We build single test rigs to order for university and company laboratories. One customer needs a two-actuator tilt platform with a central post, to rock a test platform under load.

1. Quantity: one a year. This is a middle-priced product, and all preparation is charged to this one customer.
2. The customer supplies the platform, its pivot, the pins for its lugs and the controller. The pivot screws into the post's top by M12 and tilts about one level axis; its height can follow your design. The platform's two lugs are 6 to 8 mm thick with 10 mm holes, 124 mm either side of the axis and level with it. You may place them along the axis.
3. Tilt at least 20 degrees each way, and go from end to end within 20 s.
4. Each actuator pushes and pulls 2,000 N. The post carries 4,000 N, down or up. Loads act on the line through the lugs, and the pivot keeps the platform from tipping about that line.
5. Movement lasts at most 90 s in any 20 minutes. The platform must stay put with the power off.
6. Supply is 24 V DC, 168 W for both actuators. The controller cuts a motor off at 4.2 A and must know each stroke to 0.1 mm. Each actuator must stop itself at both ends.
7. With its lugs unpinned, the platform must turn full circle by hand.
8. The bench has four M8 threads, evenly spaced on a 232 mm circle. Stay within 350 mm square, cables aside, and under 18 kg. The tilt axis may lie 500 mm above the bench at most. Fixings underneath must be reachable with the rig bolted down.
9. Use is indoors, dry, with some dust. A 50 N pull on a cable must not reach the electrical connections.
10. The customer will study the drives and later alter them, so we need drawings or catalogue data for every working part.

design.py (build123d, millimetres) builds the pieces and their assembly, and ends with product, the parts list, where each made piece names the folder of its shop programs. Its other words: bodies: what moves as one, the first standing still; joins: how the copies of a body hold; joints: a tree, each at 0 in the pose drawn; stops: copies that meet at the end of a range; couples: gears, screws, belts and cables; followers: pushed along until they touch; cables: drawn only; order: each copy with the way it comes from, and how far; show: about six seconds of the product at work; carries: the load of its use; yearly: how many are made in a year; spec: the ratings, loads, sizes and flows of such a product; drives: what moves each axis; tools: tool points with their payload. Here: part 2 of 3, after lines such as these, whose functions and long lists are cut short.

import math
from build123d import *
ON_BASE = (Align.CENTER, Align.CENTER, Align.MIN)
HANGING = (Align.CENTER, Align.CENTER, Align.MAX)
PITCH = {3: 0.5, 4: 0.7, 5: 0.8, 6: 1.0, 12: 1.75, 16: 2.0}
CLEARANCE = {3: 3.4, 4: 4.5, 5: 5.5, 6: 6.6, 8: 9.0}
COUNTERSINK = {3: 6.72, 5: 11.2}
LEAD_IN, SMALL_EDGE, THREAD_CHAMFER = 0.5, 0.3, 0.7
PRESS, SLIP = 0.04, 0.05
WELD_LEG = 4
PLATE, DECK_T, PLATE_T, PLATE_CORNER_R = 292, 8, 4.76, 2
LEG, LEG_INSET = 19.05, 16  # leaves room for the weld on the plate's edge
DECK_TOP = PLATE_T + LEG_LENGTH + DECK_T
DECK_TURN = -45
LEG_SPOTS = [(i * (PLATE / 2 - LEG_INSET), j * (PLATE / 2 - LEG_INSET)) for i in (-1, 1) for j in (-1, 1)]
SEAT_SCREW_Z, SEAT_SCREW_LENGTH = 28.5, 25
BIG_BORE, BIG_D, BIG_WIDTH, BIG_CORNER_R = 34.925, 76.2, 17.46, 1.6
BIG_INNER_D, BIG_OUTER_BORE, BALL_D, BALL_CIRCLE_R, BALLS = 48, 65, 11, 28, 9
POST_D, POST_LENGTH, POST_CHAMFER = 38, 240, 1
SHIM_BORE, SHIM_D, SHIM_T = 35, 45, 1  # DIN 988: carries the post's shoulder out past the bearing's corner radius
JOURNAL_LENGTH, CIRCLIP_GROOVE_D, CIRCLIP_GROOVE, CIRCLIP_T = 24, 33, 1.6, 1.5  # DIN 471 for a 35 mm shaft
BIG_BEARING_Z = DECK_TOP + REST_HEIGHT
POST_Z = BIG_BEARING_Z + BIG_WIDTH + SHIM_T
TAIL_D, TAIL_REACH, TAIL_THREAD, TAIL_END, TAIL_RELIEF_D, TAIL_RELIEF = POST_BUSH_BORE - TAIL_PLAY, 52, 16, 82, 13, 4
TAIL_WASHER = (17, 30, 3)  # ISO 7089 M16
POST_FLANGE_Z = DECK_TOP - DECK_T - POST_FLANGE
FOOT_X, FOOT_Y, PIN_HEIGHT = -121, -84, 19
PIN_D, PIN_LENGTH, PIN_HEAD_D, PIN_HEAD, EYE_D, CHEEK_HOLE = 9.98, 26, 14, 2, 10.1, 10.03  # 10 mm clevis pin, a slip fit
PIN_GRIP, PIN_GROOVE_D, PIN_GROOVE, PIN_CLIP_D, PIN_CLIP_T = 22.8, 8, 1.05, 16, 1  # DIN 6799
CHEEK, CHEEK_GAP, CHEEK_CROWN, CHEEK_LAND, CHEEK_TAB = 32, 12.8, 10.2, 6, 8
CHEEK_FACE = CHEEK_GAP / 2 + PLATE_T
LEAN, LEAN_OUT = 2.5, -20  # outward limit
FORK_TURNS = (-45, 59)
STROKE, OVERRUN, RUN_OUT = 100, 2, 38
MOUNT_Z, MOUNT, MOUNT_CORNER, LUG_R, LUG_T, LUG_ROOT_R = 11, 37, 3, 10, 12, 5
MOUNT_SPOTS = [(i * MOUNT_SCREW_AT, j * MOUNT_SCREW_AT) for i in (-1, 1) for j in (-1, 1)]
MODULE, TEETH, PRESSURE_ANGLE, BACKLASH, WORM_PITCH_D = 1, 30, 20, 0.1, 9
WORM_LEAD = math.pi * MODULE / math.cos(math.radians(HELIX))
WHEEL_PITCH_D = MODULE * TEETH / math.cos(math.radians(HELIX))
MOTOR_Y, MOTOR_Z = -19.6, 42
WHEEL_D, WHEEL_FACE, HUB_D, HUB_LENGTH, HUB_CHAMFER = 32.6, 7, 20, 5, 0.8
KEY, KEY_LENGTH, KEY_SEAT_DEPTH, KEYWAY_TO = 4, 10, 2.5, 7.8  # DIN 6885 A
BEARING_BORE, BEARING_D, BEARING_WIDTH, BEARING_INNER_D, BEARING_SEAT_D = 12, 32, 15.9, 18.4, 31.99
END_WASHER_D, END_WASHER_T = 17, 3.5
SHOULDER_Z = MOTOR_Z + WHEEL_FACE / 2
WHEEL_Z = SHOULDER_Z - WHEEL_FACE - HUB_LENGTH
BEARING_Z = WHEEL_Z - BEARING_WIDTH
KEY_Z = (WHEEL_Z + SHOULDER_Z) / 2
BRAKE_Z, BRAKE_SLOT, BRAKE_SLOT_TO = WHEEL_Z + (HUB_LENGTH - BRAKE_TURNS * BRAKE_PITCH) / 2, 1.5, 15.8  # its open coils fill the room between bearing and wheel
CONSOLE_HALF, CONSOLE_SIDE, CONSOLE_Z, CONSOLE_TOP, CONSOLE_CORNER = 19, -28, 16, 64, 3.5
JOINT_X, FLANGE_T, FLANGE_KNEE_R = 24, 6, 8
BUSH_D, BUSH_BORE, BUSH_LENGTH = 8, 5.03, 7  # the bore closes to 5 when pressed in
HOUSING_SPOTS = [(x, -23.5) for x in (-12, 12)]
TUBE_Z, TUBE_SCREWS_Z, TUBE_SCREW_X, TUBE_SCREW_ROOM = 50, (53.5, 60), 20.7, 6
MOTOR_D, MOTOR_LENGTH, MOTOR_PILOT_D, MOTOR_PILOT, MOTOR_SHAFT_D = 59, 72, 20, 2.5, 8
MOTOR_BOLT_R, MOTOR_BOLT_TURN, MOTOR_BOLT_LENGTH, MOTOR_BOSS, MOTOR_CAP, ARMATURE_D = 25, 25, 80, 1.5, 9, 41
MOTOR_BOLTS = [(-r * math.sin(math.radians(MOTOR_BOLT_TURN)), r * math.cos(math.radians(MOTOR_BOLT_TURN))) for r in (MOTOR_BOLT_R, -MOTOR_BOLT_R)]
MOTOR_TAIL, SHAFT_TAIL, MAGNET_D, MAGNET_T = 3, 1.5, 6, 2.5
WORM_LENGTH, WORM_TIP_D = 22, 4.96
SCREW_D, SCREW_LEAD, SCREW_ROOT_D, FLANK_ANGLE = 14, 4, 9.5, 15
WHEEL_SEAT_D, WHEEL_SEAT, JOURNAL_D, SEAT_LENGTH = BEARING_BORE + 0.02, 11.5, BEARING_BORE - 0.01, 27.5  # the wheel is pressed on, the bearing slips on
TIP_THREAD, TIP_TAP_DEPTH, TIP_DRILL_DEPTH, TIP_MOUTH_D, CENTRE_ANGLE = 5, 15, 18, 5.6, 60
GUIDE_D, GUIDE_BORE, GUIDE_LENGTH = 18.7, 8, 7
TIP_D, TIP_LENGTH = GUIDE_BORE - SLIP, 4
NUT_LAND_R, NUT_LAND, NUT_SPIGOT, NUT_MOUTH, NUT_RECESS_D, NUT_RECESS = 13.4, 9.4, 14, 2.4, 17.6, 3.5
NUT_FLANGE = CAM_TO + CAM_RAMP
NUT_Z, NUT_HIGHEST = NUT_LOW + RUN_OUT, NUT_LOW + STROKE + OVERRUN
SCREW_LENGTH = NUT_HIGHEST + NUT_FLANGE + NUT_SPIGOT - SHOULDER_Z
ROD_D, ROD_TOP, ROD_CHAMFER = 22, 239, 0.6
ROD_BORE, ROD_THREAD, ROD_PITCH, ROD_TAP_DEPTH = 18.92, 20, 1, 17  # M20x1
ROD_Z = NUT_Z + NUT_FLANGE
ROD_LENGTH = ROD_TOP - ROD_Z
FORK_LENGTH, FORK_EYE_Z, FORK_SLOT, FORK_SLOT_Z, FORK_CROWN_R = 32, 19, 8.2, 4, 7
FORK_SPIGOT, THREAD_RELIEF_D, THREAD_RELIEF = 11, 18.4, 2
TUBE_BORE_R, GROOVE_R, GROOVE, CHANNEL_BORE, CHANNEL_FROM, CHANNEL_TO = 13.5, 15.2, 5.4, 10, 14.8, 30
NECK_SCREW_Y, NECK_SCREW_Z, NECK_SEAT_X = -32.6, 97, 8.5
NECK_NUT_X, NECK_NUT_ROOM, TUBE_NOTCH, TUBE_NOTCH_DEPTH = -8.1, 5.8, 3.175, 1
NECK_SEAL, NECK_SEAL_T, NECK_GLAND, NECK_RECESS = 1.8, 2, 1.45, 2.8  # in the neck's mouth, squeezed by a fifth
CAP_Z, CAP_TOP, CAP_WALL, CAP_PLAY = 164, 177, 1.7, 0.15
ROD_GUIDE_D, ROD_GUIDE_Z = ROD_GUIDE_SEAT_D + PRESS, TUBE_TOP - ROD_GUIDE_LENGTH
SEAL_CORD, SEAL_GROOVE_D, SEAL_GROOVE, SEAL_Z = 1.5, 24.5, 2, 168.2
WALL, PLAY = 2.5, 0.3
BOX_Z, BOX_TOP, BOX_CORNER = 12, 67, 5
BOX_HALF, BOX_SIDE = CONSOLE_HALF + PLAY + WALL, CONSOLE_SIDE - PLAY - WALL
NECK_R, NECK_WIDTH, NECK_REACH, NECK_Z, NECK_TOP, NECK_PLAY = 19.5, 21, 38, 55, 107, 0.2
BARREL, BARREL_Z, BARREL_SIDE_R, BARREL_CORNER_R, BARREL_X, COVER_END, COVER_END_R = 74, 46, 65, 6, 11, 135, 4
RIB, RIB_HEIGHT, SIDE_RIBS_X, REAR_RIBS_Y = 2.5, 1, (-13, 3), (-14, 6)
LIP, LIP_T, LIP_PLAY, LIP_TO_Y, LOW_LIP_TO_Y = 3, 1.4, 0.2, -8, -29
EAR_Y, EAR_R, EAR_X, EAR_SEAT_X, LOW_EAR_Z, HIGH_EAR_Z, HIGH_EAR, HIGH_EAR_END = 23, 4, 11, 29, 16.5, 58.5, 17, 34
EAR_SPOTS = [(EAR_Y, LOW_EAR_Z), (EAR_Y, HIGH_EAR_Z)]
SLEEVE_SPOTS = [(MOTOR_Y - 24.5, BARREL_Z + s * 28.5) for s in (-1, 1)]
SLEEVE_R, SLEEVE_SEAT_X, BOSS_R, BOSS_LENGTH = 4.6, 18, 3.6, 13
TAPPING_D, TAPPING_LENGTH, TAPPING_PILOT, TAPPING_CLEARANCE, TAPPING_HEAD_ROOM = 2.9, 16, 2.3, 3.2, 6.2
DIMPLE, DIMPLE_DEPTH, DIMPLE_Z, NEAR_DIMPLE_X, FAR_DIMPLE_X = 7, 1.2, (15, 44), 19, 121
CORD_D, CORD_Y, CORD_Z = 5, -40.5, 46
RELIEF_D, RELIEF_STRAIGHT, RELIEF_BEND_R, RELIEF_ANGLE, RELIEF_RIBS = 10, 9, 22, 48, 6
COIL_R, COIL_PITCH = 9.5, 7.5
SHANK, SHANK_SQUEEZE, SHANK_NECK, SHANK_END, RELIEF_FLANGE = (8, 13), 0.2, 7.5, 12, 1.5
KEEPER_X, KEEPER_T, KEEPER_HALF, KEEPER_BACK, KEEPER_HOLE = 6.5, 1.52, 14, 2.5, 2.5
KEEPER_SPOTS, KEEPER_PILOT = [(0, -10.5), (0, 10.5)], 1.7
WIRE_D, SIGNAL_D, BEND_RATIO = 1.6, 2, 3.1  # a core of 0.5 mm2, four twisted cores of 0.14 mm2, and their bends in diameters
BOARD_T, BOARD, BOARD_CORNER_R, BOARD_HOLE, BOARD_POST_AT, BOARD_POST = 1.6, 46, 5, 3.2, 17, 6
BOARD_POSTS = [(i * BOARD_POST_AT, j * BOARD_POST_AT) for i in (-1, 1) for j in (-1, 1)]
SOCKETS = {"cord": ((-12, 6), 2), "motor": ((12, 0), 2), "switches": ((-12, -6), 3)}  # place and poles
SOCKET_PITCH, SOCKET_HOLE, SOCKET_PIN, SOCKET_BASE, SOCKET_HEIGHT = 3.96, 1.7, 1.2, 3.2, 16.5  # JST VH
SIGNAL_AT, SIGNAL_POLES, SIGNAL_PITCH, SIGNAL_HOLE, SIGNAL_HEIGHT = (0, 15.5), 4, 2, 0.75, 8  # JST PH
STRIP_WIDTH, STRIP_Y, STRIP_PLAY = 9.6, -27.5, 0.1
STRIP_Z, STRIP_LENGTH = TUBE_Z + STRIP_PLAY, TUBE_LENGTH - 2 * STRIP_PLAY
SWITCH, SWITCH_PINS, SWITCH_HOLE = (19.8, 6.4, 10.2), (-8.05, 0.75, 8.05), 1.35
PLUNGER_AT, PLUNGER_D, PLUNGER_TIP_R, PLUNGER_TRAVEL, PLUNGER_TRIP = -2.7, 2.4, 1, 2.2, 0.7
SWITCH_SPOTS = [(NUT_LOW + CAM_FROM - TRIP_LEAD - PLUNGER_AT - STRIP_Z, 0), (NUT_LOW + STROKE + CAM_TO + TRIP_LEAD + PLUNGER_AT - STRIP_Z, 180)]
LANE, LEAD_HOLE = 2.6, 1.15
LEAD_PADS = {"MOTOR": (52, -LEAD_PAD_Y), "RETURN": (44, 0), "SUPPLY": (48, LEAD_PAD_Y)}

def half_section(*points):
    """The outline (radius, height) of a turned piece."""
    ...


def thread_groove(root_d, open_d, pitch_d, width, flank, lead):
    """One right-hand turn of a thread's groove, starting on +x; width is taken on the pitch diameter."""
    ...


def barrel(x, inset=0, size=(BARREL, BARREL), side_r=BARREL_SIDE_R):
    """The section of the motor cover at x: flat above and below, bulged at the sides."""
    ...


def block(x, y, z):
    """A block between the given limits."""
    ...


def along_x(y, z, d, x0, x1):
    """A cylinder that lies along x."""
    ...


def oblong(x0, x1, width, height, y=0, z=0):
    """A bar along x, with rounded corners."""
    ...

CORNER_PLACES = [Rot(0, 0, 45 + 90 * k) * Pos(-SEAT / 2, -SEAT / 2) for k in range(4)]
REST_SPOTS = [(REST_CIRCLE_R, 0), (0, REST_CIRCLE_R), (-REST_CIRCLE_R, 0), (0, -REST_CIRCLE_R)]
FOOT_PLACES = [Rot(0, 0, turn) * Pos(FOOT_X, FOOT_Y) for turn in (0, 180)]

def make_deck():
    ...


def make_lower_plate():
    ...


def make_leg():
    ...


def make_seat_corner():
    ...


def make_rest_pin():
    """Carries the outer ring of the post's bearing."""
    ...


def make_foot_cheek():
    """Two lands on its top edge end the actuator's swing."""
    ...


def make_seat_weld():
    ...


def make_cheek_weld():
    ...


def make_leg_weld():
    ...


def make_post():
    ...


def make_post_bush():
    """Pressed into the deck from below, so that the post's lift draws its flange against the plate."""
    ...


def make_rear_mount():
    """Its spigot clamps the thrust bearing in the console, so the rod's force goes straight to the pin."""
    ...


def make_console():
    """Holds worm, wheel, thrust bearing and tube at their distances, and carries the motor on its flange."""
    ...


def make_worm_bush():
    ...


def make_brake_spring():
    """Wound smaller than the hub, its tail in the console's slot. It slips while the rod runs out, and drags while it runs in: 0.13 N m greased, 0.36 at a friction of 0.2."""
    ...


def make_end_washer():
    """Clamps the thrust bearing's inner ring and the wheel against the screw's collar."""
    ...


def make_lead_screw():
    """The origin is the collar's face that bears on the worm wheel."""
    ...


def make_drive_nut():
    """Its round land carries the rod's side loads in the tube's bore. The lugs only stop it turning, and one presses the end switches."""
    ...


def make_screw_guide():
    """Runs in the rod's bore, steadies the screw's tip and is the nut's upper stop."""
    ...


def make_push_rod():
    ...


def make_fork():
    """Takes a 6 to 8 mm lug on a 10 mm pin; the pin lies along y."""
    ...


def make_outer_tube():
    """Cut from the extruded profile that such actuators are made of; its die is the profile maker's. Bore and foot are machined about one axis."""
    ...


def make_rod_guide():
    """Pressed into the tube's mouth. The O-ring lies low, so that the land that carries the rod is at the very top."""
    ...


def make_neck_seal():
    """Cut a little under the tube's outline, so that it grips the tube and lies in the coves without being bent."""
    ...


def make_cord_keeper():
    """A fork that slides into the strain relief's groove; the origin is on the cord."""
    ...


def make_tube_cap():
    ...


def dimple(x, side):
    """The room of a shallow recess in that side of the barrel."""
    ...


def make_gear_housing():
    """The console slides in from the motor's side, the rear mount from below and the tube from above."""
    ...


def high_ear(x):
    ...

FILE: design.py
def make_motor_cover():
    length = COVER_END - JOINT_X
    with BuildPart() as room:
        extrude(barrel(JOINT_X, WALL), amount=length - WALL)
        fillet(room.edges().group_by(Axis.X)[-1], COVER_END_R - WALL)
    with BuildPart() as lip:
        extrude(barrel(JOINT_X - LIP, WALL + LIP_PLAY), amount=LIP)
        extrude(barrel(JOINT_X, WALL / 2), amount=LIP)
        extrude(barrel(JOINT_X - LIP, WALL + LIP_PLAY + LIP_T), amount=2 * LIP, mode=Mode.SUBTRACT)
        split(bisect_by=Plane.XZ.offset(-LIP_TO_Y), keep=Keep.TOP)
        add(block((0, COVER_END), (LOW_LIP_TO_Y, 0), (0, MOTOR_Z)), mode=Mode.SUBTRACT)
        for y, z in SLEEVE_SPOTS:
            add(along_x(y, z, 2 * (BOSS_R + PLAY), 0, JOINT_X), mode=Mode.SUBTRACT)
    with BuildPart() as cover:
        extrude(barrel(JOINT_X), amount=length)
        fillet(cover.edges().group_by(Axis.X)[-1], COVER_END_R)
        add(block((JOINT_X, JOINT_X + WALL), (MOTOR_Y, BOX_HALF), (BOX_Z, BOX_TOP)))
        add(along_x(*EAR_SPOTS[0], 2 * EAR_R, JOINT_X, EAR_SEAT_X))
        extrude(high_ear(JOINT_X), amount=HIGH_EAR_END - JOINT_X)
        add(room.part, mode=Mode.SUBTRACT)
        for side in (-1, 1):
            add(dimple(FAR_DIMPLE_X, side), mode=Mode.SUBTRACT)
        add(lip.part)
        for y, z in SLEEVE_SPOTS:
            add(along_x(y, z, 2 * BOSS_R, JOINT_X, JOINT_X + BOSS_LENGTH))
            edge = BARREL_Z + math.copysign(BARREL / 2 - 1, z - BARREL_Z)
            add(block((JOINT_X, JOINT_X + BOSS_LENGTH), (y, y + RIB), sorted((z, edge))))
            add(along_x(y, z, TAPPING_PILOT, JOINT_X, JOINT_X + BOSS_LENGTH - 1), mode=Mode.SUBTRACT)
        for y, z in EAR_SPOTS:
            add(along_x(y, z, TAPPING_CLEARANCE, JOINT_X, EAR_SEAT_X), mode=Mode.SUBTRACT)
            add(along_x(y, z, TAPPING_HEAD_ROOM, EAR_SEAT_X, HIGH_EAR_END), mode=Mode.SUBTRACT)
    return cover.part


# ---------------------------------------------------------------- boards

def make_switch_board():
    with BuildPart() as board:
        Box(STRIP_LENGTH, STRIP_WIDTH, BOARD_T, align=(Align.MIN, Align.CENTER, Align.MIN))
        for x, turn in SWITCH_SPOTS:
            with Locations(*[Pos(x, 0) * Rot(0, 0, turn) * Pos(pin, 0) for pin in SWITCH_PINS]):
                Hole(SWITCH_HOLE / 2)
        with Locations(*LEAD_PADS.values()):
            Hole(LEAD_HOLE / 2)
    return board.part


def make_connector_board():
    with BuildPart() as board:
        with BuildSketch():
            RectangleRounded(BOARD, BOARD, BOARD_CORNER_R)
        extrude(amount=BOARD_T)
        with Locations(*BOARD_POSTS):
            Hole(BOARD_HOLE / 2)
        for at, poles in SOCKETS.values():
            with Locations(at):
                with GridLocations(0, SOCKET_PITCH, 1, poles):
                    Hole(SOCKET_HOLE / 2)
        with Locations(SIGNAL_AT):
            with GridLocations(0, SIGNAL_PITCH, 1, SIGNAL_POLES):
                Hole(SIGNAL_HOLE / 2)
    return board.part


# ---------------------------------------------------------------- bought units, to their catalogue sizes

def make_motor_stator():
    """Can, magnets and end shields; the front face is z = 0 and the shaft leaves toward -z."""
    with BuildPart() as stator:
        Cylinder(MOTOR_D / 2, MOTOR_LENGTH, align=ON_BASE)
        chamfer(stator.edges().filter_by(GeomType.CIRCLE), 1)
        Cylinder((MOTOR_PILOT_D - 0.04) / 2, MOTOR_PILOT, align=HANGING)
        with Locations((0, 0, MOTOR_LENGTH)):
            Cylinder(9, MOTOR_TAIL, align=ON_BASE)
        with Locations((0, 0, MOTOR_CAP)):
            Cylinder(ARMATURE_D / 2 + 0.5, MOTOR_LENGTH - 2 * MOTOR_CAP, align=ON_BASE, mode=Mode.SUBTRACT)
        Hole(MOTOR_SHAFT_D / 2 + 0.02)
        with Locations(*[(x, y, MOTOR_LENGTH) for x, y in MOTOR_BOLTS]):
            Cylinder(3.5, MOTOR_BOSS, align=ON_BASE)
            Hole(CLEARANCE[4] / 2)
        with Locations(*[(x, y, MOTOR_LENGTH) for x, y in BOARD_POSTS]):
            Cylinder(1.5, 7, align=HANGING, mode=Mode.SUBTRACT)
    return stator.part


def make_motor_rotor():
    """Armature, commutator and the shaft, whose end is the worm."""
    groove = thread_groove(WORM_PITCH_D - 2.5 * MODULE, WORM_PITCH_D + 2.6 * MODULE, WORM_PITCH_D, WORM_LEAD / 2, PRESSURE_ANGLE, WORM_LEAD)
    shaft, front, rear, end = MOTOR_SHAFT_D / 2, MOTOR_CAP + 0.05, MOTOR_LENGTH - MOTOR_CAP - 0.05, WORM_LENGTH / 2 - JOINT_X
    with BuildPart() as rotor:
        with Locations((0, 0, -JOINT_X)):
            Cylinder(WORM_PITCH_D / 2 + MODULE, WORM_LENGTH)
        for turn in range(-5, 4):
            add(Pos(0, 0, (turn + 0.5) * WORM_LEAD - JOINT_X) * groove, mode=Mode.SUBTRACT)
        with Locations((0, 0, end - WORM_LENGTH)):
            Cylinder(WORM_TIP_D / 2, BUSH_LENGTH, align=HANGING)
        chamfer(rotor.edges().group_by(Axis.Z)[0], LEAD_IN)
        revolve(half_section((0, end), (3, end), (shaft, end + 1), (shaft, front), (6, front), (6, front + 2), (16, front + 2), (ARMATURE_D / 2, front + 7),
                             (ARMATURE_D / 2, rear - 17), (16, rear - 12), (9, rear - 12), (9, rear), (shaft, rear), (shaft, MOTOR_LENGTH + SHAFT_TAIL), (0, MOTOR_LENGTH + SHAFT_TAIL)), Axis.Z)
    return rotor.part


def tooth_gap(z):
    """The gap that the worm's thread leaves in the wheel, z above its mid face and toward -y."""
    reach, pitch_r = WORM_PITCH_D / 2 + 1.25 * MODULE, WHEEL_PITCH_D / 2
    root_r = -MOTOR_Y - math.sqrt(reach ** 2 - z ** 2)

    def flank(r, side):
        angles = []
        for turn in (math.radians(k / 2) for k in range(-50, 51)):
            depth = -MOTOR_Y - r * math.cos(turn)
            if math.hypot(depth, z) < reach + BACKLASH:
                half = WORM_LEAD / 4 + BACKLASH / 2 + (WORM_PITCH_D / 2 - math.hypot(depth, z)) * math.tan(math.radians(PRESSURE_ANGLE))
                middle = WORM_LEAD * math.atan2(z, depth) / (2 * math.pi)
                angles.append(turn - (r * math.sin(turn) - middle - side * half) / pitch_r)
        angle = max(angles) if side > 0 else min(angles)
        return r * math.sin(angle), -r * math.cos(angle)

    radii = [root_r + (WHEEL_D / 2 + BACKLASH - root_r) * k / 4 for k in range(5)]
    with BuildSketch(Plane.XY.offset(z)) as sketch:
        with BuildLine():
            flanks = [Spline(*[flank(r, side) for r in radii]) for side in (-1, 1)]
            for end in (0, 1):
                Line(flanks[0] @ end, flanks[1] @ end)
        make_face()
    return sketch.sketch


def make_worm_wheel():
    """Throated: its teeth wrap round the worm and touch it along lines, at about 300 MPa under the rated load. Its hub is the drum of the brake."""
    top, middle = HUB_LENGTH + WHEEL_FACE, HUB_LENGTH + WHEEL_FACE / 2
    with BuildPart() as gap:
        loft([tooth_gap(k * (WHEEL_FACE / 2 + BACKLASH) / 3) for k in range(-3, 4)])
    with BuildPart() as wheel:
        Cylinder(HUB_D / 2, HUB_LENGTH, align=ON_BASE)
        chamfer(wheel.edges().group_by(Axis.Z)[0], HUB_CHAMFER)
        with Locations((0, 0, middle)):
            Cylinder(WHEEL_D / 2, WHEEL_FACE)
            Torus(-MOTOR_Y, WORM_PITCH_D / 2 - MODULE, mode=Mode.SUBTRACT)
            with PolarLocations(0, TEETH):
                add(gap.part, mode=Mode.SUBTRACT)
        with Locations((0, 0, top)):
            CounterSinkHole(BEARING_BORE / 2, BEARING_BORE / 2 + LEAD_IN, counter_sink_angle=90)
        add(block((0, KEYWAY_TO), (-KEY / 2, KEY / 2), (0, top)), mode=Mode.SUBTRACT)
    return wheel.part


def make_magnet():
    with BuildPart() as magnet:
        Cylinder(MAGNET_D / 2, MAGNET_T, align=ON_BASE)
    return magnet.part


def make_big_inner_ring():
    with BuildPart() as ring:
        add(make_ring(BIG_BORE, BIG_INNER_D, BIG_WIDTH, SMALL_EDGE))
        fillet(ring.edges().filter_by(GeomType.CIRCLE).group_by(SortBy.RADIUS)[0], BIG_CORNER_R)
        with Locations((0, 0, BIG_WIDTH / 2)):
            Torus(BALL_CIRCLE_R, BALL_D / 2 + 0.04, mode=Mode.SUBTRACT)
    return ring.part


def make_big_outer_ring():
    with BuildPart() as cage:
        with PolarLocations(BALL_CIRCLE_R, BALLS, 10):
            Sphere(BALL_D / 2 + 0.8)
        Cylinder(BIG_D / 2, 1.6)
        Cylinder(BALL_CIRCLE_R + 2, BIG_WIDTH, mode=Mode.INTERSECT)
        Hole(BALL_CIRCLE_R - 2)
    with BuildPart() as ring:
        add(make_ring(BIG_OUTER_BORE, BIG_D, BIG_WIDTH))
        fillet(ring.edges().filter_by(GeomType.CIRCLE).group_by(SortBy.RADIUS)[-1], BIG_CORNER_R)
        with Locations((0, 0, BIG_WIDTH / 2)):
            add(cage.part)
            with PolarLocations(BALL_CIRCLE_R, BALLS, 10):
                Sphere(BALL_D / 2)
    return ring.part


def make_ring(bore, outside, width, edge=0):
    with BuildPart() as ring:
        Cylinder(outside / 2, width, align=ON_BASE)
        if edge:
            chamfer(ring.edges().filter_by(GeomType.CIRCLE), edge)
        Hole(bore / 2)
    return ring.part


def make_circlip(groove_d, outside, thickness, mouth):
    with BuildPart() as clip:
        with BuildSketch():
            Circle(outside / 2)
            Circle(groove_d / 2, mode=Mode.SUBTRACT)
            Rectangle(outside, mouth, align=(Align.MIN, Align.CENTER), mode=Mode.SUBTRACT)
        extrude(amount=thickness)
    return clip.part


def make_headed_screw(d, length, head_d, head_height, crown, key=0):
    """A socket screw with that key, or a cross-recessed one."""
    with BuildPart() as screw:
        Cylinder(head_d / 2, head_height, align=ON_BASE)
        fillet(screw.edges().group_by(Axis.Z)[-1], crown)
        Cylinder(d / 2, length, align=HANGING)
        chamfer(screw.edges().group_by(Axis.Z)[0], d / 10)
        with BuildSketch(Plane.XY.offset(head_height)):
            if key:
                RegularPolygon(key / 2, 6, major_radius=False)
            else:
                for turn in (0, 90):
                    Rectangle(head_d / 2, d / 4, rotation=turn)
        extrude(amount=-0.55 * head_height, mode=Mode.SUBTRACT)
    return screw.part


def make_countersunk_screw(d, length, key):
    head = COUNTERSINK[d] / 2
    with BuildPart() as screw:
        revolve(half_section((0, 0), (0, -length), (0.4 * d, -length), (d / 2, d / 10 - length), (d / 2, d / 2 - head), (head, 0)), Axis.Z)
        with BuildSketch():
            RegularPolygon(key / 2, 6, major_radius=False)
        extrude(amount=-0.4 * d, mode=Mode.SUBTRACT)
    return screw.part


def make_hexagon_nut(d, key, height):
    flat, corner, edge = key / 2, 0.58 * key, key / 20
    with BuildPart() as nut:
        with BuildSketch():
            RegularPolygon(flat, 6, major_radius=False)
        extrude(amount=height)
        revolve(half_section((d / 2, 0), (flat, 0), (corner, edge), (corner, height - edge), (flat, height), (d / 2, height)), Axis.Z, mode=Mode.INTERSECT)
    return nut.part


def make_post_nut():
    """ISO 7040: a hexagon nut under the collar that holds its nylon insert."""
    with BuildPart() as nut:
        add(make_hexagon_nut(TAIL_THREAD, 24, 14.8))
        revolve(half_section((TAIL_THREAD / 2, 14.8), (11.3, 14.8), (11.3, 17.9), (9.6, 19.6), (TAIL_THREAD / 2, 19.6)), Axis.Z)
    return nut.part


def make_foot_pin():
    """The origin is under its head."""
    with BuildPart() as pin:
        Cylinder(PIN_D / 2, PIN_LENGTH, align=ON_BASE)
        chamfer(pin.edges().group_by(Axis.Z)[-1], THREAD_CHAMFER)
        Cylinder(PIN_HEAD_D / 2, PIN_HEAD, align=HANGING)
        with Locations((0, 0, PIN_GRIP)):
            add(make_ring(PIN_GROOVE_D, PIN_HEAD_D, PIN_GROOVE), mode=Mode.SUBTRACT)
    return pin.part


def make_key():
    with BuildPart() as key:
        with BuildSketch(Plane.YZ):
            SlotOverall(KEY_LENGTH, KEY, rotation=90)
        extrude(amount=KEY)
    return key.part


def make_rod_seal():
    with BuildPart() as seal:
        Torus((ROD_D + SEAL_CORD) / 2, SEAL_CORD / 2)
    return seal.part


def make_switch():
    with BuildPart() as switch:
        Box(*SWITCH, align=ON_BASE)
        with Locations(*[(x, 0) for x in SWITCH_PINS]):
            Cylinder(0.6, BOARD_T + 0.7, align=HANGING)
        with Locations((PLUNGER_AT, 0, SWITCH[2])):
            Hole(PLUNGER_D / 2 + 0.05, 2)
        with Locations((PLUNGER_AT, 0, SWITCH[2] - 2)):
            Cylinder(PLUNGER_D / 2 + 0.6, 1 + PLUNGER_TRAVEL, align=HANGING, mode=Mode.SUBTRACT)
    return switch.part


def make_plunger():
    """The origin is the top face of its switch."""
    with BuildPart() as plunger:
        with Locations((0, 0, PLUNGER_TRAVEL)):
            Cylinder(PLUNGER_D / 2, PLUNGER_TRAVEL + 2, align=HANGING)
        fillet(plunger.edges().group_by(Axis.Z)[-1], PLUNGER_TIP_R)
        with Locations((0, 0, -2)):
            Cylinder(PLUNGER_D / 2 + 0.5, 1, align=HANGING)
    return plunger.part


def make_socket(poles):
    """JST VH header: the wall behind its pins keys the plug."""
    half = poles * SOCKET_PITCH / 2
    with BuildPart() as socket:
        add(block((-3.7, 4.8), (-half, half), (0, SOCKET_BASE)))
        add(block((-3.7, -2.6), (1.4 - half, half - 1.4), (0, 9.4)))
        with Locations((0, 0, -BOARD_T - 1.4)):
            with GridLocations(0, SOCKET_PITCH, 1, poles):
                Cylinder(SOCKET_PIN / 2, 13.9, align=ON_BASE)
    return socket.part


def make_lead_plug(poles):
    half = poles * SOCKET_PITCH / 2
    with BuildPart() as plug:
        add(block((-2.5, 4.8), (-half, half), (SOCKET_BASE, SOCKET_HEIGHT)))
        with GridLocations(0, SOCKET_PITCH, 1, poles):
            Cylinder(SOCKET_PIN / 2, 12, align=ON_BASE, mode=Mode.SUBTRACT)
    return plug.part


def make_signal_plug():
    """JST PH plug, held by friction; its pins lie off the middle, which keys it."""
    with BuildPart() as plug:
        add(block((-1.2, 2.3), (-4.4 - PRESS / 2, 4.4 + PRESS / 2), (1.5, SIGNAL_HEIGHT)))
    return plug.part


def make_signal_socket():
    with BuildPart() as socket:
        add(block((-1.7, 2.8), (-4.95, 4.95), (0, 6)))
        add(block((-1.2, 2.3), (-4.4, 4.4), (1.5, SIGNAL_HEIGHT)), mode=Mode.SUBTRACT)
        with GridLocations(0, SIGNAL_PITCH, 1, SIGNAL_POLES):
            Cylinder(0.3, BOARD_T + 1.4, align=HANGING)
    return socket.part


def relief_point(angle):
    """Place and heading of the cord at that angle along the strain relief, from the middle of its hole."""
    a = math.radians(angle)
    return Vector(-RELIEF_STRAIGHT - RELIEF_BEND_R * math.sin(a), 0, RELIEF_BEND_R * (math.cos(a) - 1)), Vector(-math.cos(a), 0, -math.sin(a))


def make_strain_relief():
    bend = Axis((-RELIEF_STRAIGHT, 0, -RELIEF_BEND_R), (0, -1, 0))
    step = RELIEF_ANGLE / (2 * RELIEF_RIBS)
    with BuildPart() as relief:
        add(along_x(0, 0, RELIEF_D, -RELIEF_STRAIGHT, 0))
        add(oblong(-RELIEF_FLANGE, 0, *[size + 2 * RELIEF_FLANGE for size in SHANK]))
        add(oblong(0, KEEPER_X, *SHANK))
        add(oblong(KEEPER_X, KEEPER_X + KEEPER_T, SHANK[0], SHANK_NECK))
        add(oblong(KEEPER_X + KEEPER_T, SHANK_END, *SHANK))
        chamfer(relief.edges().group_by(Axis.X)[-1], LEAD_IN)
        add(along_x(0, 0, CORD_D, -RELIEF_STRAIGHT, SHANK_END), mode=Mode.SUBTRACT)
        with BuildSketch(Plane.YZ.offset(-RELIEF_STRAIGHT)):
            Circle(CORD_D / 2 + 0.7)
            Circle(CORD_D / 2, mode=Mode.SUBTRACT)
        revolve(axis=bend, revolution_arc=RELIEF_ANGLE)
        for rib in range(RELIEF_RIBS):
            at, heading = relief_point((2 * rib + 0.8) * step)
            with BuildSketch(Plane(origin=at, z_dir=heading)):
                Circle(RELIEF_D / 2 - 0.2 * (rib + 1))
                Circle(CORD_D / 2 + 0.3, mode=Mode.SUBTRACT)
            extrude(amount=1.5)
    return relief.part


def make_cord_plug():
    """Six-pole Mini-Fit plug, keyed by its latch; it lies along x."""
    with BuildPart() as plug:
        add(along_x(0, 0, 14, 10, 34))
        fillet(plug.edges().filter_by(GeomType.CIRCLE), 2)
        add(along_x(0, 0, 8, 0, 10))
        add(block((30, 43), (-6.9, 6.9), (-4.8, 4.8)))
        add(block((34, 42), (-1.7, 1.7), (4.8, 6.8)))
    return plug.part


# ---------------------------------------------------------------- places

DECK = Pos(0, 0, DECK_TOP) * Rot(0, 0, DECK_TURN)
FLOOR = Rot(0, 0, DECK_TURN)
FEET = [DECK * foot for foot in FOOT_PLACES]
CASES = [foot * Pos(0, 0, PIN_HEIGHT) * Rot(0, LEAN, 0) for foot in FEET]  # left, right
MOTOR = Plane(origin=(JOINT_X, MOTOR_Y, MOTOR_Z), x_dir=(0, 1, 0), z_dir=(1, 0, 0)).location
CONNECTOR_BOARD = MOTOR * Pos(0, 0, MOTOR_LENGTH + BOARD_POST)
SWITCH_BOARD = Plane(origin=(0, STRIP_Y, STRIP_Z), x_dir=(0, 0, 1), z_dir=(0, 1, 0)).location
SWITCH_PLACES = [SWITCH_BOARD * Pos(x, 0, BOARD_T) * Rot(0, 0, turn) for x, turn in SWITCH_SPOTS]
SOCKET_PLACES = {name: CONNECTOR_BOARD * Pos(*at, BOARD_T) for name, (at, poles) in SOCKETS.items()}
SIGNAL_PLACE = CONNECTOR_BOARD * Pos(*SIGNAL_AT, BOARD_T)
KEEPER = Plane.YZ.offset(KEEPER_X).location * Pos(CORD_Y, CORD_Z)
FOOT_PIN = Pos(0, -CHEEK_FACE, PIN_HEIGHT) * Rot(-90, 0, 0)
TO_PLUS_X, TO_MINUS_X, UPSIDE_DOWN = Rot(0, 90, 0), Rot(0, -90, 0), Rot(180, 0, 0)
COVER_SCREWS = [Pos(SLEEVE_SEAT_X, y, z) * TO_MINUS_X for y, z in SLEEVE_SPOTS] + [Pos(EAR_SEAT_X, y, z) * TO_PLUS_X for y, z in EAR_SPOTS]
# Each cord: a free loop, then the centre line of its coil, which hangs in front of a leg
CORD_LOOPS = [[(-214, 14, 176), (-208, -12, 166)], [(203, -22, 190), (203, -30, 170)]]
COIL_LINES = [[(-191, -35, 162), (-184, -48, 140), (-170, -70, 109), (-140, -115, 50), (-110, -150, 22)],
              [(195, -36, 157), (175, -55, 126), (148, -80, 93), (115, -120, 45), (90, -155, 22)]]
PLUG_PLACES = [Pos(x, -190, 7) * Rot(0, 0, -90) for x in (-90, 75)]


def point(place, x=0, y=0, z=0):
    return list((place * Pos(x, y, z)).position)


def way(place, x=0, y=0, z=0):
    return list((place * Pos(x, y, z)).position - place.position)


if __name__ == "__main__":
    deck, lower_plate, leg, seat_corner, rest_pin = make_deck(), make_lower_plate(), make_leg(), make_seat_corner(), make_rest_pin()
    foot_cheek, post, rear_mount, console, worm_bush = make_foot_cheek(), make_post(), make_rear_mount(), make_console(), make_worm_bush()
    worm_wheel, brake_spring, end_washer, cord_keeper = make_worm_wheel(), make_brake_spring(), make_end_washer(), make_cord_keeper()
    lead_screw, drive_nut, screw_guide, seat_weld, cheek_weld = make_lead_screw(), make_drive_nut(), make_screw_guide(), make_seat_weld(), make_cheek_weld()
    push_rod, fork, outer_tube, rod_guide, tube_cap = make_push_rod(), make_fork(), make_outer_tube(), make_rod_guide(), make_tube_cap()
    gear_housing, motor_cover, switch_board, connector_board = make_gear_housing(), make_motor_cover(), make_switch_board(), make_connector_board()
    stator, rotor, magnet, switch, plunger = make_motor_stator(), make_motor_rotor(), make_magnet(), make_switch(), make_plunger()
    socket, lead_plug, switch_socket, switch_plug = make_socket(2), make_lead_plug(2), make_socket(3), make_lead_plug(3)
    signal_socket, signal_plug = make_signal_socket(), make_signal_plug()
    strain_relief, cord_plug, foot_pin, key, rod_seal = make_strain_relief(), make_cord_plug(), make_foot_pin(), make_key(), make_rod_seal()
    pin_clip, neck_nut = make_circlip(PIN_GROOVE_D, PIN_CLIP_D, PIN_CLIP_T, 6.5), make_hexagon_nut(3, 5.5, 2.4)
    inner_ring, outer_ring = make_ring(BEARING_BORE, BEARING_INNER_D, BEARING_WIDTH), make_ring(BEARING_INNER_D + 0.1, BEARING_D, BEARING_WIDTH, 0.3)
    spacer, neck_seal = make_ring(BOARD_HOLE, 6, BOARD_POST), make_neck_seal()
    deck_screw, seat_screw = make_headed_screw(6, 16, 10, 6, 0.5, 5), make_headed_screw(5, SEAT_SCREW_LENGTH, 8.5, 5, 0.4, 4)
    motor_screw, board_screw = make_headed_screw(4, MOTOR_BOLT_LENGTH, 7, 4, 0.4, 3), make_headed_screw(3, 12, 5.6, 2.4, 1.2)
    tapping_screw, neck_screw = make_headed_screw(TAPPING_D, TAPPING_LENGTH, 5.5, 2.4, 1), make_headed_screw(3, 20, 5.6, 2.4, 1.2)
    tube_screw, keeper_screw = make_headed_screw(3, 6, 5.5, 3, 0.3, 2.5), make_headed_screw(2.2, 6.5, 4.2, 1.8, 0.7)
    housing_screw = make_headed_screw(3, 10, 5.6, 2.4, 1.2)
    leg_weld, spindle_screw, mount_screw = make_leg_weld(), make_countersunk_screw(TIP_THREAD, 16, 3), make_countersunk_screw(3, 12, 2)
    assembly = Compound(children=[
        DECK * Pos(0, 0, -DECK_T) * deck,  # Deck-1
        FLOOR * lower_plate,  # Lower plate-1
        *[FLOOR * Pos(x, y, PLATE_T) * leg for x, y in LEG_SPOTS],  # Leg
        *[FLOOR * Pos(x, y, PLATE_T) * Rot(0, 0, turn) * Pos(0, -LEG / 2) * leg_weld for x, y in LEG_SPOTS for turn in (0, 180)],  # Leg weld
        *[DECK * Pos(x, y) * deck_screw for x, y in LEG_SPOTS],  # Deck screw
        *[DECK * corner * seat_corner for corner in CORNER_PLACES],  # Seat corner
        *[DECK * corner * seat_weld for corner in CORNER_PLACES],  # Seat weld
        *[DECK * Pos(x, y) * rest_pin for x, y in REST_SPOTS],  # Rest pin
        *[DECK * Rot(0, 0, 90 * k) * Pos(BIG_D / 2 + SEAT_SCREW_LENGTH, 0, SEAT_SCREW_Z) * TO_PLUS_X * seat_screw for k in range(4)],  # Seat screw
        Pos(0, 0, BIG_BEARING_Z) * make_big_outer_ring(),  # Post bearing outer ring-1
        Pos(0, 0, BIG_BEARING_Z) * make_big_inner_ring(),  # Post bearing inner ring-1
        Pos(0, 0, POST_Z) * post,  # Post-1
        Pos(0, 0, POST_Z - SHIM_T) * make_ring(SHIM_BORE, SHIM_D, SHIM_T),  # Post shim-1
        Pos(0, 0, BIG_BEARING_Z - CIRCLIP_T) * make_circlip(CIRCLIP_GROOVE_D, 41, CIRCLIP_T, 4),  # Circlip-1
        Pos(0, 0, POST_FLANGE_Z) * make_post_bush(),  # Post bush-1
        Pos(0, 0, POST_FLANGE_Z) * UPSIDE_DOWN * make_ring(*TAIL_WASHER),  # Post washer-1
        Pos(0, 0, POST_FLANGE_Z - TAIL_WASHER[2]) * UPSIDE_DOWN * make_post_nut(),  # Post nut-1
        *[foot * Pos(0, y) * Rot(90, 0, 0) * foot_cheek for foot in FEET for y in (-CHEEK_GAP / 2, CHEEK_FACE)],  # Foot cheek
        *[foot * Rot(0, 0, turn) * Pos(0, -CHEEK_FACE) * cheek_weld for foot in FEET for turn in (0, 180)],  # Cheek weld
        *[foot * FOOT_PIN * foot_pin for foot in FEET],  # Foot pin
        *[foot * FOOT_PIN * Pos(0, 0, PIN_GRIP) * pin_clip for foot in FEET],  # Pin clip
        *[case * rear_mount for case in CASES],  # Rear mount
        *[case * Pos(x, y, MOUNT_Z) * UPSIDE_DOWN * mount_screw for case in CASES for x, y in MOUNT_SPOTS],  # Mount screw
        *[case * console for case in CASES],  # Console
        *[case * Pos(-CONSOLE_HALF, MOTOR_Y, MOTOR_Z) * TO_PLUS_X * worm_bush for case in CASES],  # Worm bush
        *[case * Pos(0, 0, BEARING_Z) * outer_ring for case in CASES],  # Thrust bearing outer ring
        *[case * Pos(0, 0, BEARING_Z) * inner_ring for case in CASES],  # Thrust bearing inner ring
        *[case * Pos(0, 0, BRAKE_Z) * brake_spring for case in CASES],  # Brake spring
        *[case * Pos(0, 0, WHEEL_Z) * worm_wheel for case in CASES],  # Worm wheel
        *[case * MOTOR * stator for case in CASES],  # Motor stator
        *[case * MOTOR * rotor for case in CASES],  # Motor rotor
        *[case * MOTOR * Pos(0, 0, MOTOR_LENGTH + SHAFT_TAIL) * magnet for case in CASES],  # Sensor magnet
        *[case * MOTOR * Pos(a, b, MOTOR_LENGTH + MOTOR_BOSS) * motor_screw for case in CASES for a, b in MOTOR_BOLTS],  # Motor screw
        *[case * Pos(0, 0, SHOULDER_Z) * lead_screw for case in CASES],  # Lead screw
        *[case * Pos(BEARING_BORE / 2 - KEY_SEAT_DEPTH, 0, KEY_Z) * key for case in CASES],  # Key
        *[case * Pos(0, 0, BEARING_Z) * UPSIDE_DOWN * end_washer for case in CASES],  # End washer
        *[case * Pos(0, 0, BEARING_Z - END_WASHER_T) * UPSIDE_DOWN * spindle_screw for case in CASES],  # End screw
        *[case * Pos(0, 0, SHOULDER_Z + SCREW_LENGTH) * screw_guide for case in CASES],  # Screw guide
        *[case * Pos(0, 0, SHOULDER_Z + SCREW_LENGTH + GUIDE_LENGTH) * spindle_screw for case in CASES],  # Guide screw

        *[case * Pos(0, 0, NUT_Z) * drive_nut for case in CASES],  # Drive nut
        *[case * Pos(0, 0, ROD_Z) * push_rod for case in CASES],  # Push rod
        *[case * Pos(0, 0, ROD_TOP) * Rot(0, 0, turn) * fork for case, turn in zip(CASES, FORK_TURNS)],  # Fork
        *[case * Pos(0, 0, TUBE_Z) * outer_tube for case in CASES],  # Outer tube
        *[case * Pos(TUBE_SCREW_X, 0, z) * TO_PLUS_X * tube_screw for case in CASES for z in TUBE_SCREWS_Z],  # Tube screw
        *[case * Pos(0, 0, ROD_GUIDE_Z) * rod_guide for case in CASES],  # Rod guide
        *[case * Pos(0, 0, SEAL_Z) * rod_seal for case in CASES],  # Rod seal
        *[case * Pos(0, 0, NECK_TOP - NECK_RECESS) * neck_seal for case in CASES],  # Neck seal
        *[case * Pos(0, 0, CAP_Z) * tube_cap for case in CASES],  # Tube cap
        *[case * gear_housing for case in CASES],  # Gear housing
        *[case * Pos(x, y, BOX_Z) * UPSIDE_DOWN * housing_screw for case in CASES for x, y in HOUSING_SPOTS],  # Housing screw
        *[case * motor_cover for case in CASES],  # Motor cover
        *[case * place * tapping_screw for case in CASES for place in COVER_SCREWS],  # Cover screw
        *[case * Pos(NECK_SEAT_X, NECK_SCREW_Y, NECK_SCREW_Z) * TO_PLUS_X * neck_screw for case in CASES],  # Neck screw
        *[case * Pos(NECK_NUT_X, NECK_SCREW_Y, NECK_SCREW_Z) * TO_MINUS_X * neck_nut for case in CASES],  # Neck nut
        *[case * SWITCH_BOARD * switch_board for case in CASES],  # Switch board
        *[case * place * switch for case in CASES for place in SWITCH_PLACES],  # End switch
        *[case * place * Pos(PLUNGER_AT, 0, SWITCH[2]) * plunger for case in CASES for place in SWITCH_PLACES],  # Switch plunger
        *[case * MOTOR * Pos(a, b, MOTOR_LENGTH) * spacer for case in CASES for a, b in BOARD_POSTS],  # Board post
        *[case * CONNECTOR_BOARD * connector_board for case in CASES],  # Connector board
        *[case * CONNECTOR_BOARD * Pos(a, b, BOARD_T) * board_screw for case in CASES for a, b in BOARD_POSTS],  # Board screw
        *[case * SOCKET_PLACES[name] * socket for case in CASES for name in ("cord", "motor")],  # Socket
        *[case * SOCKET_PLACES[name] * lead_plug for case in CASES for name in ("cord", "motor")],  # Lead plug
        *[case * SOCKET_PLACES["switches"] * switch_socket for case in CASES],  # Switch socket
        *[case * SOCKET_PLACES["switches"] * switch_plug for case in CASES],  # Switch plug
        *[case * SIGNAL_PLACE * signal_socket for case in CASES],  # Signal socket
        *[case * SIGNAL_PLACE * signal_plug for case in CASES],  # Signal plug
        *[case * Pos(0, CORD_Y, CORD_Z) * strain_relief for case in CASES],  # Strain relief
        *[case * KEEPER * cord_keeper for case in CASES],  # Cord keeper
        *[case * KEEPER * Pos(a, b, KEEPER_T) * keeper_screw for case in CASES for a, b in KEEPER_SPOTS],  # Keeper screw
        *[place * cord_plug for place in PLUG_PLACES],  # Cord plug
    ])


# ---------------------------------------------------------------- the product

SIDES = list(zip(("left", "right"), (1, 2), CASES, FEET))
UP, DOWN = [0, 0, 1], [0, 0, -1]
RATED_FORCE, ROD_SPEED = 2000, 5.5
STROKE_RANGE = [-RUN_OUT - OVERRUN, STROKE - RUN_OUT + OVERRUN]


def copies(name, n, each=1):
    """The copies of a piece that belong to actuator n."""
    return [f"{name}-{(n - 1) * each + k + 1}" for k in range(each)]


def own(n, *names):
    return [f"{name}-{n}" for name in names]


def sockets(n):
    return copies("Socket", n, 2) + own(n, "Switch socket", "Signal socket")


def plugs(n):
    return copies("Lead plug", n, 2) + own(n, "Switch plug", "Signal plug")


def thread(d, pitch, start, end, male=False):
    return {"male": male, "d": d, "pitch": pitch, "from": list(start), "to": list(end)}


def made(name, material, finish, **more):
    return name, {"folder": name.lower().replace(" ", "_"), "material": material, "finish": finish, **more}


def unit(name, bought, material, finish, grams, **more):
    return name, {"bought": bought, "material": material, "finish": finish, "grams": grams, **more}


def standard(name, bought, finish):
    return name, {"bought": bought, "finish": finish}


MOTOR_NAME = "DC motor 24 V 50 W 2500 rpm, duty 10%, with self-resetting thermal switch 110 C in its winding and greased worm shaft, module 1, 59 x 72, for two M4 through bolts"
BIG_BEARING_NAME = "open deep-groove ball bearing RLS 11, 34.925 x 76.2 x 17.46"
THRUST_BEARING_NAME = "sealed double-row angular-contact ball bearing 3201-2RS, 12 x 32 x 15.9"
SWITCH_NAME = "changeover micro switch 30 V 10 A with long-stroke plunger for cams, 19.8 x 6.4 x 10.2"
WELD_NAME = f"MIG filler wire G3Si1, laid as a fillet bead of {WELD_LEG} mm"
WHITE, STEEL, BLACK = "#f6f4ec plastic", "mild steel S235", "blackened steel"

pieces = dict([
    made("Deck", "structural steel S355", "steel"), made("Lower plate", STEEL, "steel"), made("Leg", STEEL, "steel"),
    made("Seat corner", STEEL, "steel"), made("Foot cheek", STEEL, "steel"),
    made("Rest pin", "free-cutting steel 11SMnPb30", "steel"),
    made("Post", "steel C45", "polished steel", threads=[thread(TAIL_THREAD, PITCH[TAIL_THREAD], (0, 0, -TAIL_REACH - TAIL_RELIEF), (0, 0, -TAIL_END), True)]),
    made("Post bush", "phosphor bronze", "bronze"),
    made("Rear mount", "aluminium 6061-T6", "aluminium"), made("Console", "aluminium 6061-T6", "aluminium"),
    made("Worm bush", "phosphor bronze", "bronze"), made("Brake spring", "spring steel", "steel"), made("End washer", "steel C45", "steel"),
    made("Screw guide", "phosphor bronze", "bronze"), made("Rod guide", "acetal (POM)", WHITE),
    made("Lead screw", "steel C45", "steel",
         threads=[thread(TIP_THREAD, PITCH[TIP_THREAD], (0, 0, -SEAT_LENGTH), (0, 0, TIP_TAP_DEPTH - SEAT_LENGTH)),
                  thread(TIP_THREAD, PITCH[TIP_THREAD], (0, 0, SCREW_LENGTH + TIP_LENGTH), (0, 0, SCREW_LENGTH + TIP_LENGTH - TIP_TAP_DEPTH))]),
    made("Drive nut", "phosphor bronze", "bronze", threads=[thread(ROD_THREAD, ROD_PITCH, (0, 0, NUT_FLANGE + THREAD_RELIEF), (0, 0, NUT_FLANGE + NUT_SPIGOT), True)]),
    made("Push rod", "stainless steel 304", "polished stainless steel",
         threads=[thread(ROD_THREAD, ROD_PITCH, (0, 0, 0), (0, 0, ROD_TAP_DEPTH)), thread(ROD_THREAD, ROD_PITCH, (0, 0, ROD_LENGTH), (0, 0, ROD_LENGTH - ROD_TAP_DEPTH))]),
    made("Fork", "stainless steel 303", "stainless steel", threads=[thread(ROD_THREAD, ROD_PITCH, (0, 0, -THREAD_RELIEF), (0, 0, -FORK_SPIGOT), True)]),
    made("Outer tube", "aluminium 6063-T6", "aluminium"), made("Neck seal", "silicone", "#f6f4ec rubber"), made("Cord keeper", "galvanised steel DX51D", "zinc steel"),
    made("Tube cap", "PA12", WHITE), made("Gear housing", "PA12", WHITE), made("Motor cover", "PA12", WHITE),  # moulds don't pay for one rig: these are designed for printing
    made("Switch board", "FR4", "green plastic"), made("Connector board", "FR4", "green plastic"),
    unit("Motor stator", MOTOR_NAME, "steel", "zinc steel", 560,
         threads=[thread(3, PITCH[3], (a, b, MOTOR_LENGTH), (a, b, MOTOR_LENGTH - 7)) for a, b in BOARD_POSTS]),
    unit("Motor rotor", MOTOR_NAME, "steel", "steel", 320),
    # A throat takes a hob of the worm's own size, fed radially, so the wheel comes from the worm's maker
    unit("Worm wheel", "throated worm wheel, CuSn12, module 1, 30 teeth, right hand, mate of the motor's worm, bore 12 with keyway", "phosphor bronze", "bronze", 46),
    unit("Sensor magnet", f"NdFeB disc magnet {MAGNET_D} x {MAGNET_T}, magnetised across", "steel", "nickel", 0.5),
    unit("Post bearing outer ring", BIG_BEARING_NAME, "bearing steel 100Cr6", "polished steel", 230),
    unit("Post bearing inner ring", BIG_BEARING_NAME, "bearing steel 100Cr6", "polished steel", 105),
    unit("Thrust bearing outer ring", THRUST_BEARING_NAME, "bearing steel 100Cr6", "steel", 40),
    unit("Thrust bearing inner ring", THRUST_BEARING_NAME, "bearing steel 100Cr6", "steel", 18),
    unit("Seat weld", WELD_NAME, STEEL, "#8a6f55 steel", 4), unit("Cheek weld", WELD_NAME, STEEL, "#8a6f55 steel", 2),
    unit("Leg weld", WELD_NAME, STEEL, "#8a6f55 steel", 1.4),
    unit("Post shim", f"shim ring DIN 988 {SHIM_BORE} x {SHIM_D} x {SHIM_T}", "spring steel", "polished steel", 5),
    unit("Circlip", "circlip DIN 471 35 x 1.5", "spring steel", BLACK, 4, flexible=True),
    unit("Foot pin", f"clevis pin 10 x {PIN_LENGTH} with head and groove for an E-clip", "steel C45", "steel", 18),
    unit("Key", f"parallel key DIN 6885 A {KEY} x {KEY} x {KEY_LENGTH}", "steel C45", "steel", 1.2),
    unit("End switch", SWITCH_NAME, "PBT-GF30", "black plastic", 1.5), unit("Switch plunger", SWITCH_NAME, "acetal (POM)", "red plastic", 0.1),
    unit("Board post", "spacer 3.2 x 6 x 6", "brass C360", "brass", 1),
    unit("Socket", "header JST B2P-VH, 2 poles, 10 A", "PA6", "white plastic", 0.6),
    unit("Lead plug", "plug JST VHR-2N, 2 poles, 10 A", "PA6", "white plastic", 0.8),
    unit("Switch socket", "header JST B3P-VH, 3 poles, 10 A", "PA6", "white plastic", 0.9),
    unit("Switch plug", "plug JST VHR-3N, 3 poles, 10 A", "PA6", "white plastic", 1.2),
    unit("Signal socket", "header JST B4B-PH-K, 4 poles", "PA6", "white plastic", 0.3),
    unit("Signal plug", "plug JST PHR-4, 4 poles", "PA6", "white plastic", 0.3),
    unit("Strain relief", "ribbed bend guard with oblong shank, moulded onto the 5 mm cord", "TPE", "#d9d2c8 rubber", 3),
    unit("Cord plug", "moulded Mini-Fit plug, 6 poles, 9 A, on a coiled cord 2 x 0.5 + 4 x 0.14 mm2", "PVC", "#d9d2c8 plastic", 12),
    standard("Deck screw", "ISO4762 M6x16", BLACK), standard("Seat screw", f"ISO4762 M5x{SEAT_SCREW_LENGTH}", BLACK),
    standard("Post washer", f"ISO7089 M{TAIL_THREAD}", "steel"), standard("Post nut", f"ISO7040 M{TAIL_THREAD}", "zinc steel"),
    standard("Mount screw", "ISO10642 M3x12", "zinc steel"),
    standard("Motor screw", f"ISO4762 M4x{MOTOR_BOLT_LENGTH}", "zinc steel"), standard("Board screw", "ISO7045 M3x12", "zinc steel"),
    standard("Cover screw", f"TAPPING {TAPPING_D}x{TAPPING_LENGTH}", "zinc steel"), standard("Keeper screw", "TAPPING 2.2x6.5", "zinc steel"),
    standard("Neck screw", "ISO7045 M3x20", "zinc steel"), standard("Neck nut", "ISO4032 M3", "zinc steel"),
    standard("Tube screw", "ISO4762 M3x6", "zinc steel"), standard("Housing screw", "ISO7045 M3x10", "zinc steel"),
    standard("End screw", f"ISO10642 M{TIP_THREAD}x16", BLACK), standard("Guide screw", f"ISO10642 M{TIP_THREAD}x16", BLACK),
    standard("Pin clip", f"DIN6799 {PIN_GROOVE_D}", BLACK), standard("Rod seal", f"ORING {ROD_D}x{SEAL_CORD}", "black rubber"),
])

# The seat screws set the post plumb about its tail; its nut is run up until the end play is gone
bodies = {"frame": ["Deck-1"], "post": ["Post-1", "Post shim-1", "Post bearing inner ring-1", "Circlip-1", "Post washer-1", "Post nut-1"]}
# MIG fillet welds on the outer sides
joins = [[f"{name}-{k}", "Deck-1", how] for name, how in (("Seat corner", "weld"), ("Foot cheek", "weld"), ("Rest pin", "press")) for k in range(1, 5)]
joins += [[f"{name}-{k}", "Deck-1", "weld"] for name in ("Seat weld", "Cheek weld") for k in range(1, 5)]
joins += [[name, "Lower plate-1", "weld"] for name in copies("Leg", 1, 4) + copies("Leg weld", 1, 8)]
joins += [["Post bush-1", "Deck-1", "press"], ["Post bearing inner ring-1", "Post-1", "press"], ["Circlip-1", "Post-1", "snap"]]
joints = [{"name": "post spin", "type": "hinge", "on": "frame", "moves": "post", "at": [0, 0, BIG_BEARING_Z + BIG_WIDTH / 2], "axis": UP}]
stops, couples, followers, drives, tools = [], [], [], [], []
# The post is the fulcrum of both rods: it is pressed down when they pull, and lifted when they push
carries = [{"on": ["Post-1"], "newtons": 2 * RATED_FORCE}]
loads = [{"on": "Post-1", "newtons": 2 * RATED_FORCE, "way": UP, "at": [0, 0, POST_Z + POST_LENGTH]}]

for side, n, case, foot in SIDES:
    rod_axis, cheeks, switches, plungers = way(case, z=1), copies("Foot cheek", n, 2), copies("End switch", n, 2), copies("Switch plunger", n, 2)
    bodies[f"{side} case"] = own(n, "Rear mount", "Console", "Worm bush", "Thrust bearing outer ring", "Brake spring", "Motor stator", "Outer tube", "Rod guide", "Rod seal",
                                 "Neck seal", "Tube cap", "Gear housing", "Motor cover", "Neck screw", "Neck nut", "Switch board", "Connector board",
                                 "Switch socket", "Switch plug", "Signal socket", "Signal plug", "Strain relief", "Cord keeper")
    for name, each in (("Mount screw", 4), ("Motor screw", 2), ("Cover screw", 4), ("Tube screw", 2), ("Housing screw", 2), ("Keeper screw", 2), ("End switch", 2),
                       ("Board post", 4), ("Board screw", 4), ("Socket", 2), ("Lead plug", 2)):
        bodies[f"{side} case"] += copies(name, n, each)
    bodies[f"{side} rod"] = own(n, "Push rod", "Fork", "Drive nut")
    bodies[f"{side} screw"] = own(n, "Lead screw", "Worm wheel", "Key", "Thrust bearing inner ring", "End washer", "End screw", "Screw guide", "Guide screw")
    bodies[f"{side} rotor"] = own(n, "Motor rotor", "Sensor magnet")
    # Both ends of the rod, and the screws of seat, spindle, tube, motor and mount are set with thread locker, for which no join is listed
    joins += [[*own(n, a, b), how] for a, b, how in (
        ("Worm bush", "Console", "press"), ("Thrust bearing outer ring", "Console", "press"), ("Key", "Lead screw", "press"), ("Worm wheel", "Lead screw", "press"),
        ("Rod guide", "Outer tube", "press"), ("Neck seal", "Outer tube", "press"), ("Pin clip", "Foot pin", "snap"), ("Sensor magnet", "Motor rotor", "glue"),
        ("Outer tube", "Console", "glue"), ("Switch board", "Outer tube", "glue"), ("Tube cap", "Outer tube", "glue"))]
    joins += [[switch_copy, f"Switch board-{n}", "solder"] for switch_copy in switches]
    for socket_copy, plug_copy in zip(sockets(n), plugs(n)):
        joins += [[socket_copy, f"Connector board-{n}", "solder"], [plug_copy, socket_copy, "press"]]
    joints += [
        {"name": f"{side} foot", "type": "hinge", "on": "frame", "moves": f"{side} case", "at": point(case), "axis": way(case, y=1), "range": [LEAN_OUT - LEAN, 0],
         "holds_by": "load"},  # it swings with the work on its fork, and falls back to its inner stop
        {"name": f"{side} stroke", "type": "slide", "on": f"{side} case", "moves": f"{side} rod", "at": point(case, z=CAP_TOP), "axis": rod_axis, "range": STROKE_RANGE},
        {"name": f"{side} screw", "type": "hinge", "on": f"{side} case", "moves": f"{side} screw", "at": point(case, z=BEARING_Z + BEARING_WIDTH / 2), "axis": rod_axis},
        {"name": f"{side} rotor", "type": "hinge", "on": f"{side} case", "moves": f"{side} rotor", "at": point(case * MOTOR), "axis": way(case, x=1)},
    ]
    for end, plunger_copy, place in zip(("lower", "upper"), plungers, SWITCH_PLACES):
        name = f"{side} {end} switch"
        bodies[name] = [plunger_copy]
        joints.append({"name": name, "type": "slide", "on": f"{side} case", "moves": name, "at": point(case * place, PLUNGER_AT, 0, SWITCH[2]),
                       "axis": way(case, y=-1), "range": [0, PLUNGER_TRAVEL]})
        followers.append({"joint": name, "between": [plunger_copy, f"Drive nut-{n}"], "toward": -1})
    stops += [{"joint": f"{side} foot", "at": at, "between": [f"Rear mount-{n}", cheeks[0]]} for at in (LEAN_OUT - LEAN, 0)]
    stops += [{"joint": f"{side} stroke", "at": at, "between": own(n, "Drive nut", stop)} for at, stop in zip(STROKE_RANGE, ("Worm wheel", "Screw guide"))]
    couples += [{"follows": f"{side} screw", "drive": f"{side} stroke", "ratio": -360 / SCREW_LEAD, "between": own(n, "Lead screw", "Drive nut")},
                {"follows": f"{side} rotor", "drive": f"{side} screw", "ratio": -TEETH, "between": own(n, "Motor rotor", "Worm wheel")}]
    # Lubrication, for life: 3 g of lithium-complex PAO grease (NLGI 2, for bronze) on worm, wheel and brake hub, and 3 g on screw, nut, bore and grooves.
    # Greased, the friction is 0.07 at the worm (60%) and 0.12 in the nut (45%): 2000 N with the drag of brake, lugs and seal takes 0.17 N m of the motor's 0.195 at 2500 rpm.
    # The 4.2 A cut-off gives 2400 N with old grease and 3000 with new; the starting current gives 0.31 N m, against 0.26 to break away.
    # At rest, worm and screw lock themselves both ways, and the brake steadies a pushing load.
    drives.append({"joint": f"{side} stroke", "by": own(n, "Motor stator", "Motor rotor"), "rated": RATED_FORCE, "peak": 2400, "speed": ROD_SPEED, "brake": True})
    tools.append({"on": f"Fork-{n}", "at": point(case, z=ROD_TOP + FORK_EYE_Z), "payload_kg": 200})
    carries.append({"on": [f"Fork-{n}"], "newtons": RATED_FORCE, "way": way(case, z=-1)})


def coil(line):
    """Points and headings, four a turn, of a cord that is coiled about that centre line."""
    centre = Edge.make_spline([Vector(p) for p in line])
    steps = 4 * round(centre.length / COIL_PITCH)
    for k in range(steps + 1):
        along = centre.tangent_at(k / steps)
        across = along.cross(Vector(1, 0, 0)).normalized()
        turn = k * math.pi / 2
        out = across * math.cos(turn) + along.cross(across) * math.sin(turn)
        heading = along.cross(out) * 2 * math.pi * COIL_R + along * COIL_PITCH
        yield ["frame", list(centre.position_at(k / steps) + out * COIL_R), list(heading.normalized())]


def wire(side, case, d, finish, *corners):
    """A lead inside an actuator: straight runs between those corners, which are rounded."""
    corners = [Vector(p) for p in corners]
    headings = [(b - a).normalized() for a, b in zip(corners, corners[1:])]
    path = [(corners[0], headings[0])]
    for corner, before, after in zip(corners[1:], headings, headings[1:]):
        tangent = BEND_RATIO * d * math.tan(math.radians(before.get_angle(after)) / 2)
        path += [(corner - before * tangent, before), (corner + after * tangent, after)]
    return {"d": d, "finish": finish, "through": [[f"{side} case", point(case, *at), way(case, *heading)] for at, heading in [*path, (corners[-1], headings[-1])]]}


def beside_motor(at, d):
    """The y of a lead that runs along the cord's side of the motor's can, level with its pin."""
    return MOTOR_Y - math.sqrt(((MOTOR_D + d) / 2 + 0.5) ** 2 - at[1] ** 2)


def into_plug(run_y, at, height, d):
    """The last corners of a lead that comes along the motor at run_y and turns back into its plug."""
    x, y, z = BOARD_X + height, MOTOR_Y + at[0], MOTOR_Z + at[1]
    return (x + BEND_RATIO * d + 1, run_y, z), (x + BEND_RATIO * d + 1, y, z), (x, y, z)


def pins(name):
    (a, b), poles = SOCKETS[name]
    return [(a, b + (k - (poles - 1) / 2) * SOCKET_PITCH) for k in range(poles)]


# Supply, from the controller's cabinet: 24 V DC at 12 A for the motors, which its latching stop button cuts; a branch ahead of the button, fused at 0.1 A, feeds the sensors.
# Each actuator has a reversing output with a 5 A slow fuse. It passes 5.5 A for the first 0.2 s, and after that switches off at 4.2 A, so a blocked motor isn't fed.
# It allows 2 minutes of running in 20 (5 W of heat on average); the thermal switch in the winding stands behind that. Plus on the brown core runs the rod out.
# Each motor (3.5 A): cord plug, coiled cord, cord socket, switch lead, the two end switches in series, motor socket, motor, and back.
# A tripped end switch shorts the motor through one diode, which stops the rod in 0.3 mm, and is bridged by another for the way back. The wrap-spring brake needs no current.
# Each Hall sensor (24 V, 20 mA with the pull-ups of its two open-drain outputs) reads the magnet on its motor's shaft, 30 counts a millimetre: signal socket, four cores of the cord, a counter input of the controller.
# The count is zeroed on the lower end switch, and the controller keeps the two rods in step by it.
cables = []
BOARD_X = JOINT_X + MOTOR_LENGTH + BOARD_POST + BOARD_T
MOTOR_LEAD_Y, SWITCH_LEAD_Y, CROSS_X = MOTOR_Y + 26, 0.9 - CHANNEL_TO, 15
